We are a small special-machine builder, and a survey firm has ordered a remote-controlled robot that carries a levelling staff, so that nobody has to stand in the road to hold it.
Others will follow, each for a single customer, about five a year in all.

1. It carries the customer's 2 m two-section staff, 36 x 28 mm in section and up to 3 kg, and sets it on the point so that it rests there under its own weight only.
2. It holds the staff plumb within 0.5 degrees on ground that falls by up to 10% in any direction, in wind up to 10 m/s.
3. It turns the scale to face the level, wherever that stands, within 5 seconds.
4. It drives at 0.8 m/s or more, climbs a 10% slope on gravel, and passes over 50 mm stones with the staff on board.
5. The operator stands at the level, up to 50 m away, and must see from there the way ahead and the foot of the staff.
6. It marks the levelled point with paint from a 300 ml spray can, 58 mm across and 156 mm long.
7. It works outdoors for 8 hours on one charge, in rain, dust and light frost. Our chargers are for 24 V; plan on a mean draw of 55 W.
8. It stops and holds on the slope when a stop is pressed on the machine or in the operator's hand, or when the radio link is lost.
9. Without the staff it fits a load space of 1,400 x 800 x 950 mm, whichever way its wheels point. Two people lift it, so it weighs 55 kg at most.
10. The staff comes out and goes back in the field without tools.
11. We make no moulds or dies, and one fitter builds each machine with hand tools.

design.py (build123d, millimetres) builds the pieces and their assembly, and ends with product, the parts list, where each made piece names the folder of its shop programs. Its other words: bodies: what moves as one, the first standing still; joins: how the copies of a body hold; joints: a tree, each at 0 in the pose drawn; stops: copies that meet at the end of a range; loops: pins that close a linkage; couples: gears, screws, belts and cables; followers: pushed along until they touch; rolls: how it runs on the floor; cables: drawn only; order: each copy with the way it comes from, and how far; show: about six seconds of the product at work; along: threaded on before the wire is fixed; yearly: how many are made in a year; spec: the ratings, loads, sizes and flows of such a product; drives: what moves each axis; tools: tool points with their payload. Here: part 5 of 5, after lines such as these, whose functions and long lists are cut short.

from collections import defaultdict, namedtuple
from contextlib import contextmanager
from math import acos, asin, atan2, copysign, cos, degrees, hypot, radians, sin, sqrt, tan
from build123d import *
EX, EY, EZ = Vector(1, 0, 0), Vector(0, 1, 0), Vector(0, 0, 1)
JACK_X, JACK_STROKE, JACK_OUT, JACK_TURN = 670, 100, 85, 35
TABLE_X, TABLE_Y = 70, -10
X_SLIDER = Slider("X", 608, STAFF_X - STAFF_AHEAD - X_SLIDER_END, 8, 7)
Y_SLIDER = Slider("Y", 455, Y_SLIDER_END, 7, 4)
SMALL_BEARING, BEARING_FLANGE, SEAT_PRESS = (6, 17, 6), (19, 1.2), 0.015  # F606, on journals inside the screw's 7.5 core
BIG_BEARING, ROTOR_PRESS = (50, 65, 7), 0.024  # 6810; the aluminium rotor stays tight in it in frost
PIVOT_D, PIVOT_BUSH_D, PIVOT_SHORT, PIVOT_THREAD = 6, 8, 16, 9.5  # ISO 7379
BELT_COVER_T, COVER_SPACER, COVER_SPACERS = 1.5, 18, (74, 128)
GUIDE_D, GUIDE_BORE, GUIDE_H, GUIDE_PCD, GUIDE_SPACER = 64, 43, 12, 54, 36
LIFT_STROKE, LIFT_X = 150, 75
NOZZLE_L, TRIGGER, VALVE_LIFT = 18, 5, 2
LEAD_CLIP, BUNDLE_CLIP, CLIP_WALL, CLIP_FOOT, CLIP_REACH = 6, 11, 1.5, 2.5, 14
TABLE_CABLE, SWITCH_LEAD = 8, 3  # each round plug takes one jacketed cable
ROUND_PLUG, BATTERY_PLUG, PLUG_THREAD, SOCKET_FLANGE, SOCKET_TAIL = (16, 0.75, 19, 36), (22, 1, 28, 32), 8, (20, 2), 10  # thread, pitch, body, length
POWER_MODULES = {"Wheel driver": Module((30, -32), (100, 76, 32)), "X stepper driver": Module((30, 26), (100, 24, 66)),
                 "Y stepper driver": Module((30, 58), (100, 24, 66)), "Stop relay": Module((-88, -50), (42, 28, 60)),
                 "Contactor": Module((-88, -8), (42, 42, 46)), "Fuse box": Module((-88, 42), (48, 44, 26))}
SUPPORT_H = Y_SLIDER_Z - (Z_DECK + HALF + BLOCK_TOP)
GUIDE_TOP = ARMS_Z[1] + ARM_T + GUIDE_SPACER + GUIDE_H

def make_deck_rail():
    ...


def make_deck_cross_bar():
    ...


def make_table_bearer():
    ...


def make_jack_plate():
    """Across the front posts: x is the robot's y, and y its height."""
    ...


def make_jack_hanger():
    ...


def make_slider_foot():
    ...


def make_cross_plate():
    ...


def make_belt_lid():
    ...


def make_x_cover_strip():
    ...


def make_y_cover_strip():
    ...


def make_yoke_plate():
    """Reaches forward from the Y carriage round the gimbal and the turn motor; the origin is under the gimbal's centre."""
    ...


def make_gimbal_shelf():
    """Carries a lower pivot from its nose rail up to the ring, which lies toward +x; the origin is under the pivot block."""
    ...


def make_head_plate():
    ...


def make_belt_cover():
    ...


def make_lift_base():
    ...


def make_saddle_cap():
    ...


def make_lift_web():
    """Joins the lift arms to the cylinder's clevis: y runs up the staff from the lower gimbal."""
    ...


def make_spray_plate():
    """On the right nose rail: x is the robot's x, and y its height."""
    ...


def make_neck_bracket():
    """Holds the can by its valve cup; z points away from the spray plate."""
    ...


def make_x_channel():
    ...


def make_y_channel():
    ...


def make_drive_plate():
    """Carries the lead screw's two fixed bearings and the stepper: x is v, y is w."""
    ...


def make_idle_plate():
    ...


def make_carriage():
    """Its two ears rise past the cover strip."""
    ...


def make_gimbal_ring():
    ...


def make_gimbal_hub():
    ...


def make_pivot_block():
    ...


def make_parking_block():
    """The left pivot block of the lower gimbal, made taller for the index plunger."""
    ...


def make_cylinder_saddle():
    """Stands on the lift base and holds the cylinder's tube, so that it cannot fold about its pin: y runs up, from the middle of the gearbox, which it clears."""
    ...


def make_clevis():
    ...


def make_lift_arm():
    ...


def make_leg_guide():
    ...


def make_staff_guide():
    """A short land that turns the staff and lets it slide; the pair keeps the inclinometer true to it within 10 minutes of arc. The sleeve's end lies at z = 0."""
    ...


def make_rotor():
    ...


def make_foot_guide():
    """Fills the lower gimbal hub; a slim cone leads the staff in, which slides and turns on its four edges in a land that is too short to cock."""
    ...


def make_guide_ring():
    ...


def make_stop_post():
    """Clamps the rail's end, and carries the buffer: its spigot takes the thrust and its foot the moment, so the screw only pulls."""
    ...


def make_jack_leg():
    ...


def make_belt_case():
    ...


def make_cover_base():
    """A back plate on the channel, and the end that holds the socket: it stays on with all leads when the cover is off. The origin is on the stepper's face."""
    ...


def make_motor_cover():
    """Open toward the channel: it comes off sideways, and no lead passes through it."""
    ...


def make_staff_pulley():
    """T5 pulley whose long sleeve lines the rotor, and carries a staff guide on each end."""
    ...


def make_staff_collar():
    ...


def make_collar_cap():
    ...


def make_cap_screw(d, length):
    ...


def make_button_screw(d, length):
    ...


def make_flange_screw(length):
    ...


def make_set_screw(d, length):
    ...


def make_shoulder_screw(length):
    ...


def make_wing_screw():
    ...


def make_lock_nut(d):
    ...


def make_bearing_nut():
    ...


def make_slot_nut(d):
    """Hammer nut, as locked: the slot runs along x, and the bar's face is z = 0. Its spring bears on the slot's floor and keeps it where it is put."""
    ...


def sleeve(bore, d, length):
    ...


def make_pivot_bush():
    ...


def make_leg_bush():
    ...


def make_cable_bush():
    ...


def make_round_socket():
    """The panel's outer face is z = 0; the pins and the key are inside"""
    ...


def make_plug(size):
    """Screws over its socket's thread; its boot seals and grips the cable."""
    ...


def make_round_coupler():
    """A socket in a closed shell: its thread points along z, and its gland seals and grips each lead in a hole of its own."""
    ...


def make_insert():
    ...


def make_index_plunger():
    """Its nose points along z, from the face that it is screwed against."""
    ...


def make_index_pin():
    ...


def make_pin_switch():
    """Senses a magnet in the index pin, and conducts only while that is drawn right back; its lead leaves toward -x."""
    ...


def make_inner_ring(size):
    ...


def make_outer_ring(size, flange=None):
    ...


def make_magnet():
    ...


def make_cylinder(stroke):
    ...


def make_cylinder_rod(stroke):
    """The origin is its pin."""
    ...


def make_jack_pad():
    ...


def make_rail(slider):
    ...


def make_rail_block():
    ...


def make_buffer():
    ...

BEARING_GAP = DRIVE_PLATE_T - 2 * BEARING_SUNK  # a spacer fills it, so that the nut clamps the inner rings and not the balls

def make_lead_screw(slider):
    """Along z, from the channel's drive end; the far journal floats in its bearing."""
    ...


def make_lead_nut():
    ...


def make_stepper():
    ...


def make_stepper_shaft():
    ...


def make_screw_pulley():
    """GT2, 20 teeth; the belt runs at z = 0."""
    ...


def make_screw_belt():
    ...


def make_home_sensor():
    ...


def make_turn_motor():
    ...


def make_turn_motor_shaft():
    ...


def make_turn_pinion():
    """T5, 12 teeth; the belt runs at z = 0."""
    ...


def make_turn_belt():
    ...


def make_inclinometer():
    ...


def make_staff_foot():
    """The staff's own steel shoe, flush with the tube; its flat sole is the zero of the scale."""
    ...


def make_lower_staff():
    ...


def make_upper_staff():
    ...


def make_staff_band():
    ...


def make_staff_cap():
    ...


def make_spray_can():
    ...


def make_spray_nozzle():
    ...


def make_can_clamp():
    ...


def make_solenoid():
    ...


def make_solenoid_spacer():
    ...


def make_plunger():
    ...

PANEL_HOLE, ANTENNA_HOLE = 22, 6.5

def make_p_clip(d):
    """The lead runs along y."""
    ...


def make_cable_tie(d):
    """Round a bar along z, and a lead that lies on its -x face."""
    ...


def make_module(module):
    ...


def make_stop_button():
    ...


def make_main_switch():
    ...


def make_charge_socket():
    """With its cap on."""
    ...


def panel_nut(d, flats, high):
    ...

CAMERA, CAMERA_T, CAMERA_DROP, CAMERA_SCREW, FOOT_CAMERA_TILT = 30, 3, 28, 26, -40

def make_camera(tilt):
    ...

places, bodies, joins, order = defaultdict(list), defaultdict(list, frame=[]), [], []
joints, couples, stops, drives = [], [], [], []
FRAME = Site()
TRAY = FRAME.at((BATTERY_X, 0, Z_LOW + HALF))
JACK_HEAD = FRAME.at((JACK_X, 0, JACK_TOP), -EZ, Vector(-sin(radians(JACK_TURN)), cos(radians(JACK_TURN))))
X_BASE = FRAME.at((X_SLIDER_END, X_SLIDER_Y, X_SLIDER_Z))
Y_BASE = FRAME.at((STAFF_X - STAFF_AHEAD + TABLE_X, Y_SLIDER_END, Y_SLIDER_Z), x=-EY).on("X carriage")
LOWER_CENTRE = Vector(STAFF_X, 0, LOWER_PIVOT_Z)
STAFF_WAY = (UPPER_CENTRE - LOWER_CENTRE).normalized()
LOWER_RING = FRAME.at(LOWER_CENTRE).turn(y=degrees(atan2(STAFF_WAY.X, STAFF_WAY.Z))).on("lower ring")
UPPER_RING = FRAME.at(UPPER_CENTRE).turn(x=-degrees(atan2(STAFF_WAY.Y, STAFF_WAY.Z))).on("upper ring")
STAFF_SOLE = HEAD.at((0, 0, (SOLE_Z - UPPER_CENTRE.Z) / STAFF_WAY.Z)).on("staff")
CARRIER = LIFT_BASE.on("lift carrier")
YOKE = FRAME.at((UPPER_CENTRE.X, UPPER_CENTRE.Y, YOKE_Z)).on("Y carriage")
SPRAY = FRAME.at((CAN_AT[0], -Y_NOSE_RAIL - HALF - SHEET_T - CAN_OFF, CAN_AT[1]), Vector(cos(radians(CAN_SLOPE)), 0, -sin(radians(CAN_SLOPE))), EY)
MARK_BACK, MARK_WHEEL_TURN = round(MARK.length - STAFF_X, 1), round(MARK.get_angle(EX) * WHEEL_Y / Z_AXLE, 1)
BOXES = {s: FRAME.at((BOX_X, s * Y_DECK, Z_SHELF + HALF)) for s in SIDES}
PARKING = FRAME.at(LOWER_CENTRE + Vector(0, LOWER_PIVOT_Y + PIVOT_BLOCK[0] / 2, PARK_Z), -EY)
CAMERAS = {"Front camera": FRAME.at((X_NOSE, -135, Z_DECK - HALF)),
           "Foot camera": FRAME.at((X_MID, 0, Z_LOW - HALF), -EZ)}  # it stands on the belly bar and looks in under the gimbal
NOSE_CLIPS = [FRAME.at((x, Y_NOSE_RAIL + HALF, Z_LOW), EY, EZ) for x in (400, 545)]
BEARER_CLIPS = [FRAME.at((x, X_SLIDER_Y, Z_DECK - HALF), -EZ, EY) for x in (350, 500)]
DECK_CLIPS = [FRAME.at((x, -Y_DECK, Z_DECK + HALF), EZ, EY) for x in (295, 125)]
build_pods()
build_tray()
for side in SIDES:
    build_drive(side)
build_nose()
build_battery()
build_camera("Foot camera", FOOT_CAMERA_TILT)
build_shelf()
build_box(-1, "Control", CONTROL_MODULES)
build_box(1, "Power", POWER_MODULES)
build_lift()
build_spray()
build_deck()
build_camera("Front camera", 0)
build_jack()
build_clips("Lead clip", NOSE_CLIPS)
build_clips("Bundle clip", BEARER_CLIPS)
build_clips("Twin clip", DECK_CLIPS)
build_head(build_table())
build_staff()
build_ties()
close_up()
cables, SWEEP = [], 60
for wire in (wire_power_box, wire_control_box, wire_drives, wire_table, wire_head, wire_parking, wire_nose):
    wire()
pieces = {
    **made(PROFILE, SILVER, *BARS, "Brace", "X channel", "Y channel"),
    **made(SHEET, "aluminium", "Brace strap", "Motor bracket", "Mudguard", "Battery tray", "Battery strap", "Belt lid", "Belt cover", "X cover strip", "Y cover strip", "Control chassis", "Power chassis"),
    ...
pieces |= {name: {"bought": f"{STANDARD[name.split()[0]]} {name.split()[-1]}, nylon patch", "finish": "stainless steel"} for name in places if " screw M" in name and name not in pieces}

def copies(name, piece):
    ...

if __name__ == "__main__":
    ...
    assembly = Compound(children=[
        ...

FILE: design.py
        *copies("Y stepper driver", make_module(POWER_MODULES["Y stepper driver"])),  # Y stepper driver
        *copies("Stop relay", make_module(POWER_MODULES["Stop relay"])),  # Stop relay
        *copies("Contactor", make_module(POWER_MODULES["Contactor"])),  # Contactor
        *copies("Fuse box", make_module(POWER_MODULES["Fuse box"])),  # Fuse box
        *copies("Stop button", make_stop_button()),  # Stop button
        *copies("Panel nut", panel_nut(PANEL_HOLE, 28, 6)),  # Panel nut
        *copies("Main switch", make_main_switch()),  # Main switch
        *copies("Charge socket", make_charge_socket()),  # Charge socket
        *copies("Foot camera", make_camera(FOOT_CAMERA_TILT)),  # Foot camera
        *copies("Gimbal shelf", make_gimbal_shelf()),  # Gimbal shelf
        *copies("Pivot block", make_pivot_block()),  # Pivot block
        *copies("Parking block", make_parking_block()),  # Parking block
        *copies("Pivot bush", make_pivot_bush()),  # Pivot bush
        *copies("Gimbal hub", make_gimbal_hub()),  # Gimbal hub
        *copies("Foot guide", make_foot_guide()),  # Foot guide
        *copies("Gimbal ring", make_gimbal_ring()),  # Gimbal ring
        *copies("Short pivot screw", make_shoulder_screw(PIVOT_SHORT)),  # Short pivot screw
        *copies("Lift base", make_lift_base()),  # Lift base
        *copies("Clevis", make_clevis()),  # Clevis
        *copies("Cylinder saddle", make_cylinder_saddle()),  # Cylinder saddle
        *copies("Saddle cap", make_saddle_cap()),  # Saddle cap
        *copies("Lift cylinder", make_cylinder(LIFT_STROKE)),  # Lift cylinder
        *copies("Lift rod", make_cylinder_rod(LIFT_STROKE)),  # Lift rod
        *copies("Lift web", make_lift_web()),  # Lift web
        *copies("Lift arm", make_lift_arm()),  # Lift arm
        *copies("Guide ring", make_guide_ring()),  # Guide ring
        *copies("Guide spacer", sleeve(3.2, 6, GUIDE_SPACER)),  # Guide spacer
        *copies("Index plunger", make_index_plunger()),  # Index plunger
        *copies("Index pin", make_index_pin()),  # Index pin
        *copies("Pin switch", make_pin_switch()),  # Pin switch
        *copies("Spray plate", make_spray_plate()),  # Spray plate
        *copies("Neck bracket", make_neck_bracket()),  # Neck bracket
        *copies("Solenoid", make_solenoid()),  # Solenoid
        *copies("Plunger", make_plunger()),  # Plunger
        *copies("Solenoid spacer", make_solenoid_spacer()),  # Solenoid spacer
        *copies("Can clamp", make_can_clamp()),  # Can clamp
        *copies("Spray can", make_spray_can()),  # Spray can
        *copies("Spray nozzle", make_spray_nozzle()),  # Spray nozzle
        *copies("Deck cross bar", make_deck_cross_bar()),  # Deck cross bar
        *copies("Table bearer", make_table_bearer()),  # Table bearer
        *copies("Deck rail", make_deck_rail()),  # Deck rail
        *copies("Front camera", make_camera(0)),  # Front camera
        *copies("Jack hanger", make_jack_hanger()),  # Jack hanger
        *copies("Jack cylinder", make_cylinder(JACK_STROKE)),  # Jack cylinder
        *copies("Jack rod", make_cylinder_rod(JACK_STROKE)),  # Jack rod
        *copies("Jack plate", make_jack_plate()),  # Jack plate
        *copies("Leg guide", make_leg_guide()),  # Leg guide
        *copies("Leg bush", make_leg_bush()),  # Leg bush
        *copies("Jack leg", make_jack_leg()),  # Jack leg
        *copies("Jack pad", make_jack_pad()),  # Jack pad
        *copies("Lead clip", make_p_clip(LEAD_CLIP)),  # Lead clip
        *copies("Bundle clip", make_p_clip(BUNDLE_CLIP)),  # Bundle clip
        *copies("Twin clip", make_p_clip(2 * TABLE_CABLE)),  # Twin clip
        *copies("Cable clip", make_p_clip(TABLE_CABLE)),  # Cable clip
        *copies("Coupler clip", make_p_clip(ROUND_PLUG[2])),  # Coupler clip
        *copies("Cable tie", make_cable_tie(TABLE_CABLE)),  # Cable tie
        *copies("Lead tie", make_cable_tie(SWITCH_LEAD)),  # Lead tie
        *copies("Slider foot", make_slider_foot()),  # Slider foot
        *copies("X channel", make_x_channel()),  # X channel
        *copies("Cable bush", make_cable_bush()),  # Cable bush
        *copies("X rail", make_rail(X_SLIDER)),  # X rail
        *copies("Rail block", make_rail_block()),  # Rail block
        *copies("Stop post", make_stop_post()),  # Stop post
        *copies("Buffer", make_buffer()),  # Buffer
        *copies("Home sensor", make_home_sensor()),  # Home sensor
        *copies("Carriage", make_carriage()),  # Carriage
        *copies("X lead screw", make_lead_screw(X_SLIDER)),  # X lead screw
        *copies("X lead nut", make_lead_nut()),  # X lead nut
        *copies("Drive plate", make_drive_plate()),  # Drive plate
        *copies("Screw bearing outer ring", make_outer_ring(SMALL_BEARING, BEARING_FLANGE)),  # Screw bearing outer ring
        *copies("Screw bearing inner ring", make_inner_ring(SMALL_BEARING)),  # Screw bearing inner ring
        *copies("Bearing spacer", sleeve(SMALL_BEARING[0] + 0.1, 9, BEARING_GAP)),  # Bearing spacer
        *copies("Bearing nut", make_bearing_nut()),  # Bearing nut
        *copies("Idle plate", make_idle_plate()),  # Idle plate
        *copies("Stepper", make_stepper()),  # Stepper
        *copies("Stepper shaft", make_stepper_shaft()),  # Stepper shaft
        *copies("Screw pulley", make_screw_pulley()),  # Screw pulley
        *copies("Screw belt", make_screw_belt()),  # Screw belt
        *copies("Belt case", make_belt_case()),  # Belt case
        *copies("Belt lid", make_belt_lid()),  # Belt lid
        *copies("Cover base", make_cover_base()),  # Cover base
        *copies("Motor cover", make_motor_cover()),  # Motor cover
        *copies("Round socket", make_round_socket()),  # Round socket
        *copies("Socket nut", panel_nut(ROUND_PLUG[0], 19, 3)),  # Socket nut
        *copies("Round plug", make_plug(ROUND_PLUG)),  # Round plug
        *copies("Round coupler", make_round_coupler()),  # Round coupler
        *copies("X cover strip", make_x_cover_strip()),  # X cover strip
        *copies("Support spacer", sleeve(3.2, 6, SUPPORT_H)),  # Support spacer
        *copies("Cross plate", make_cross_plate()),  # Cross plate
        *copies("Y channel", make_y_channel()),  # Y channel
        *copies("Y rail", make_rail(Y_SLIDER)),  # Y rail
        *copies("Y lead screw", make_lead_screw(Y_SLIDER)),  # Y lead screw
        *copies("Y lead nut", make_lead_nut()),  # Y lead nut
        *copies("Y cover strip", make_y_cover_strip()),  # Y cover strip
        *copies("Yoke plate", make_yoke_plate()),  # Yoke plate
        *copies("Rotor bearing outer ring", make_outer_ring(BIG_BEARING)),  # Rotor bearing outer ring
        *copies("Rotor bearing inner ring", make_inner_ring(BIG_BEARING)),  # Rotor bearing inner ring
        *copies("Head plate", make_head_plate()),  # Head plate
        *copies("Rotor", make_rotor()),  # Rotor
        *copies("Staff pulley", make_staff_pulley()),  # Staff pulley
        *copies("Home magnet", make_magnet()),  # Home magnet
        *copies("Insert", make_insert()),  # Insert
        *copies("Staff guide", make_staff_guide()),  # Staff guide
        *copies("Turn motor", make_turn_motor()),  # Turn motor
        *copies("Turn motor shaft", make_turn_motor_shaft()),  # Turn motor shaft
        *copies("Turn pinion", make_turn_pinion()),  # Turn pinion
        *copies("Turn belt", make_turn_belt()),  # Turn belt
        *copies("Inclinometer", make_inclinometer()),  # Inclinometer
        *copies("Turn switch", make_home_sensor()),  # Turn switch
        *copies("Cover spacer", sleeve(3.2, 6, COVER_SPACER)),  # Cover spacer
        *copies("Belt cover", make_belt_cover()),  # Belt cover
        *copies("Staff collar", make_staff_collar()),  # Staff collar
        *copies("Collar cap", make_collar_cap()),  # Collar cap
        *copies("Lower staff", make_lower_staff()),  # Lower staff
        *copies("Upper staff", make_upper_staff()),  # Upper staff
        *copies("Staff band", make_staff_band()),  # Staff band
        *copies("Staff cap", make_staff_cap()),  # Staff cap
        *copies("Staff foot", make_staff_foot()),  # Staff foot
        *copies("Wing screw", make_wing_screw()),  # Wing screw
        *copies("Button screw M3x12", make_button_screw(3, 12)),  # Button screw M3x12
        *copies("Button screw M3x25", make_button_screw(3, 25)),  # Button screw M3x25
        *copies("Button screw M3x6", make_button_screw(3, 6)),  # Button screw M3x6
        *copies("Button screw M3x8", make_button_screw(3, 8)),  # Button screw M3x8
        *copies("Button screw M4x10", make_button_screw(4, 10)),  # Button screw M4x10
        *copies("Button screw M4x12", make_button_screw(4, 12)),  # Button screw M4x12
        *copies("Button screw M4x16", make_button_screw(4, 16)),  # Button screw M4x16
        *copies("Button screw M4x8", make_button_screw(4, 8)),  # Button screw M4x8
        *copies("Button screw M5x10", make_button_screw(5, 10)),  # Button screw M5x10
        *copies("Button screw M5x20", make_button_screw(5, 20)),  # Button screw M5x20
        *copies("Button screw M5x8", make_button_screw(5, 8)),  # Button screw M5x8
        *copies("Cap screw M3x10", make_cap_screw(3, 10)),  # Cap screw M3x10
        *copies("Cap screw M3x12", make_cap_screw(3, 12)),  # Cap screw M3x12
        *copies("Cap screw M3x14", make_cap_screw(3, 14)),  # Cap screw M3x14
        *copies("Cap screw M3x16", make_cap_screw(3, 16)),  # Cap screw M3x16
        *copies("Cap screw M3x18", make_cap_screw(3, 18)),  # Cap screw M3x18
        *copies("Cap screw M3x20", make_cap_screw(3, 20)),  # Cap screw M3x20
        *copies("Cap screw M3x50", make_cap_screw(3, 50)),  # Cap screw M3x50
        *copies("Cap screw M3x55", make_cap_screw(3, 55)),  # Cap screw M3x55
        *copies("Cap screw M4x10", make_cap_screw(4, 10)),  # Cap screw M4x10
        *copies("Cap screw M4x12", make_cap_screw(4, 12)),  # Cap screw M4x12
        *copies("Cap screw M4x14", make_cap_screw(4, 14)),  # Cap screw M4x14
        *copies("Cap screw M4x20", make_cap_screw(4, 20)),  # Cap screw M4x20
        *copies("Cap screw M4x40", make_cap_screw(4, 40)),  # Cap screw M4x40
        *copies("Cap screw M4x50", make_cap_screw(4, 50)),  # Cap screw M4x50
        *copies("Cap screw M4x60", make_cap_screw(4, 60)),  # Cap screw M4x60
        *copies("Cap screw M5x10", make_cap_screw(5, 10)),  # Cap screw M5x10
        *copies("Cap screw M5x12", make_cap_screw(5, 12)),  # Cap screw M5x12
        *copies("Cap screw M5x16", make_cap_screw(5, 16)),  # Cap screw M5x16
        *copies("Cap screw M5x18", make_cap_screw(5, 18)),  # Cap screw M5x18
        *copies("Cap screw M5x20", make_cap_screw(5, 20)),  # Cap screw M5x20
        *copies("Cap screw M5x25", make_cap_screw(5, 25)),  # Cap screw M5x25
        *copies("Cap screw M5x40", make_cap_screw(5, 40)),  # Cap screw M5x40
        *copies("Cap screw M5x8", make_cap_screw(5, 8)),  # Cap screw M5x8
        *copies("Cap screw M6x16", make_cap_screw(6, 16)),  # Cap screw M6x16
        *copies("Cap screw M6x35", make_cap_screw(6, 35)),  # Cap screw M6x35
        *copies("Cap screw M6x50", make_cap_screw(6, 50)),  # Cap screw M6x50
        *copies("Flange screw M5x12", make_flange_screw(12)),  # Flange screw M5x12
        *copies("Flange screw M5x8", make_flange_screw(8)),  # Flange screw M5x8
        *copies("Lock nut M4", make_lock_nut(4)),  # Lock nut M4
        *copies("Lock nut M5", make_lock_nut(5)),  # Lock nut M5
        *copies("Lock nut M6", make_lock_nut(6)),  # Lock nut M6
        *copies("Set screw M3x5", make_set_screw(3, 5)),  # Set screw M3x5
        *copies("Set screw M3x6", make_set_screw(3, 6)),  # Set screw M3x6
        *copies("Set screw M4x4", make_set_screw(4, 4)),  # Set screw M4x4
        *copies("Set screw M5x6", make_set_screw(5, 6)),  # Set screw M5x6
        *copies("Slot nut M3", make_slot_nut(3)),  # Slot nut M3
        *copies("Slot nut M5", make_slot_nut(5)),  # Slot nut M5
    ])

product = {
    "name": "Levelling-staff robot, outdoor three-wheeled survey carrier",
    "yearly": 5,
    "pieces": pieces,
    "bodies": bodies,
    "joins": joins,
    "joints": joints,
    "stops": stops,
    "loops": [{"type": "slot", "between": ["staff", "lift base"], "at": LOWER_CENTRE, "along": STAFF_WAY},
              {"type": "slot", "between": ["staff", "lift carrier"], "at": CARRIER.point(EZ * GUIDE_TOP), "along": STAFF_WAY}],
    "couples": couples,
    "followers": [{"joint": "staff slide", "between": ["Staff collar-1", "Guide ring-2"], "toward": -1},
                  {"joint": "spray valve", "between": ["Spray nozzle-1", "Plunger-1"], "toward": -1}],
    "drives": drives,
    "tools": [{"on": "Staff foot-1", "at": STAFF_SOLE.point(), "payload_kg": 2}],  # a 3 kg staff, less the one drawn
    "rolls": {"along": [1, 0, 0], "wheels": [["right wheel", "Drive tyre-1"], ["left wheel", "Drive tyre-2"]]},
    "cables": cables,
    "order": order,
    "show": [{"move": {"staff turn": -90}, "seconds": 0.7},
             {"move": {"staff turn": 0, "staff lift": LIFT_STROKE}, "seconds": 0.7},
             {"move": {"jack": -JACK_OUT, "table x": -TABLE_X, "table y": TABLE_Y}, "seconds": 0.7},
             {"move": {"roll": -MARK_BACK}, "seconds": 0.2},
             {"move": {"right wheel": MARK_WHEEL_TURN, "left wheel": -MARK_WHEEL_TURN}, "seconds": 0.4},
             {"move": {"spray trigger": TRIGGER}, "seconds": 0.3},
             {"move": {"spray trigger": 0, "right wheel": 0, "left wheel": 0}, "seconds": 0.4},
             {"move": {"roll": 500}, "seconds": 1.2},
             {"move": {"jack": 0, "table x": -2 * TABLE_X, "table y": -60}, "seconds": 0.7},
             {"move": {"table x": 0, "table y": 0}, "seconds": 0.7},
             {"move": {"staff lift": 0}, "seconds": 0.5},
             {"move": {"staff turn": 90}, "seconds": 0.7}],
    "spec": {"grams": 40000,
             "volts": 24, "watts": 55, "run_hours": 8, "use": "outdoor"},
}
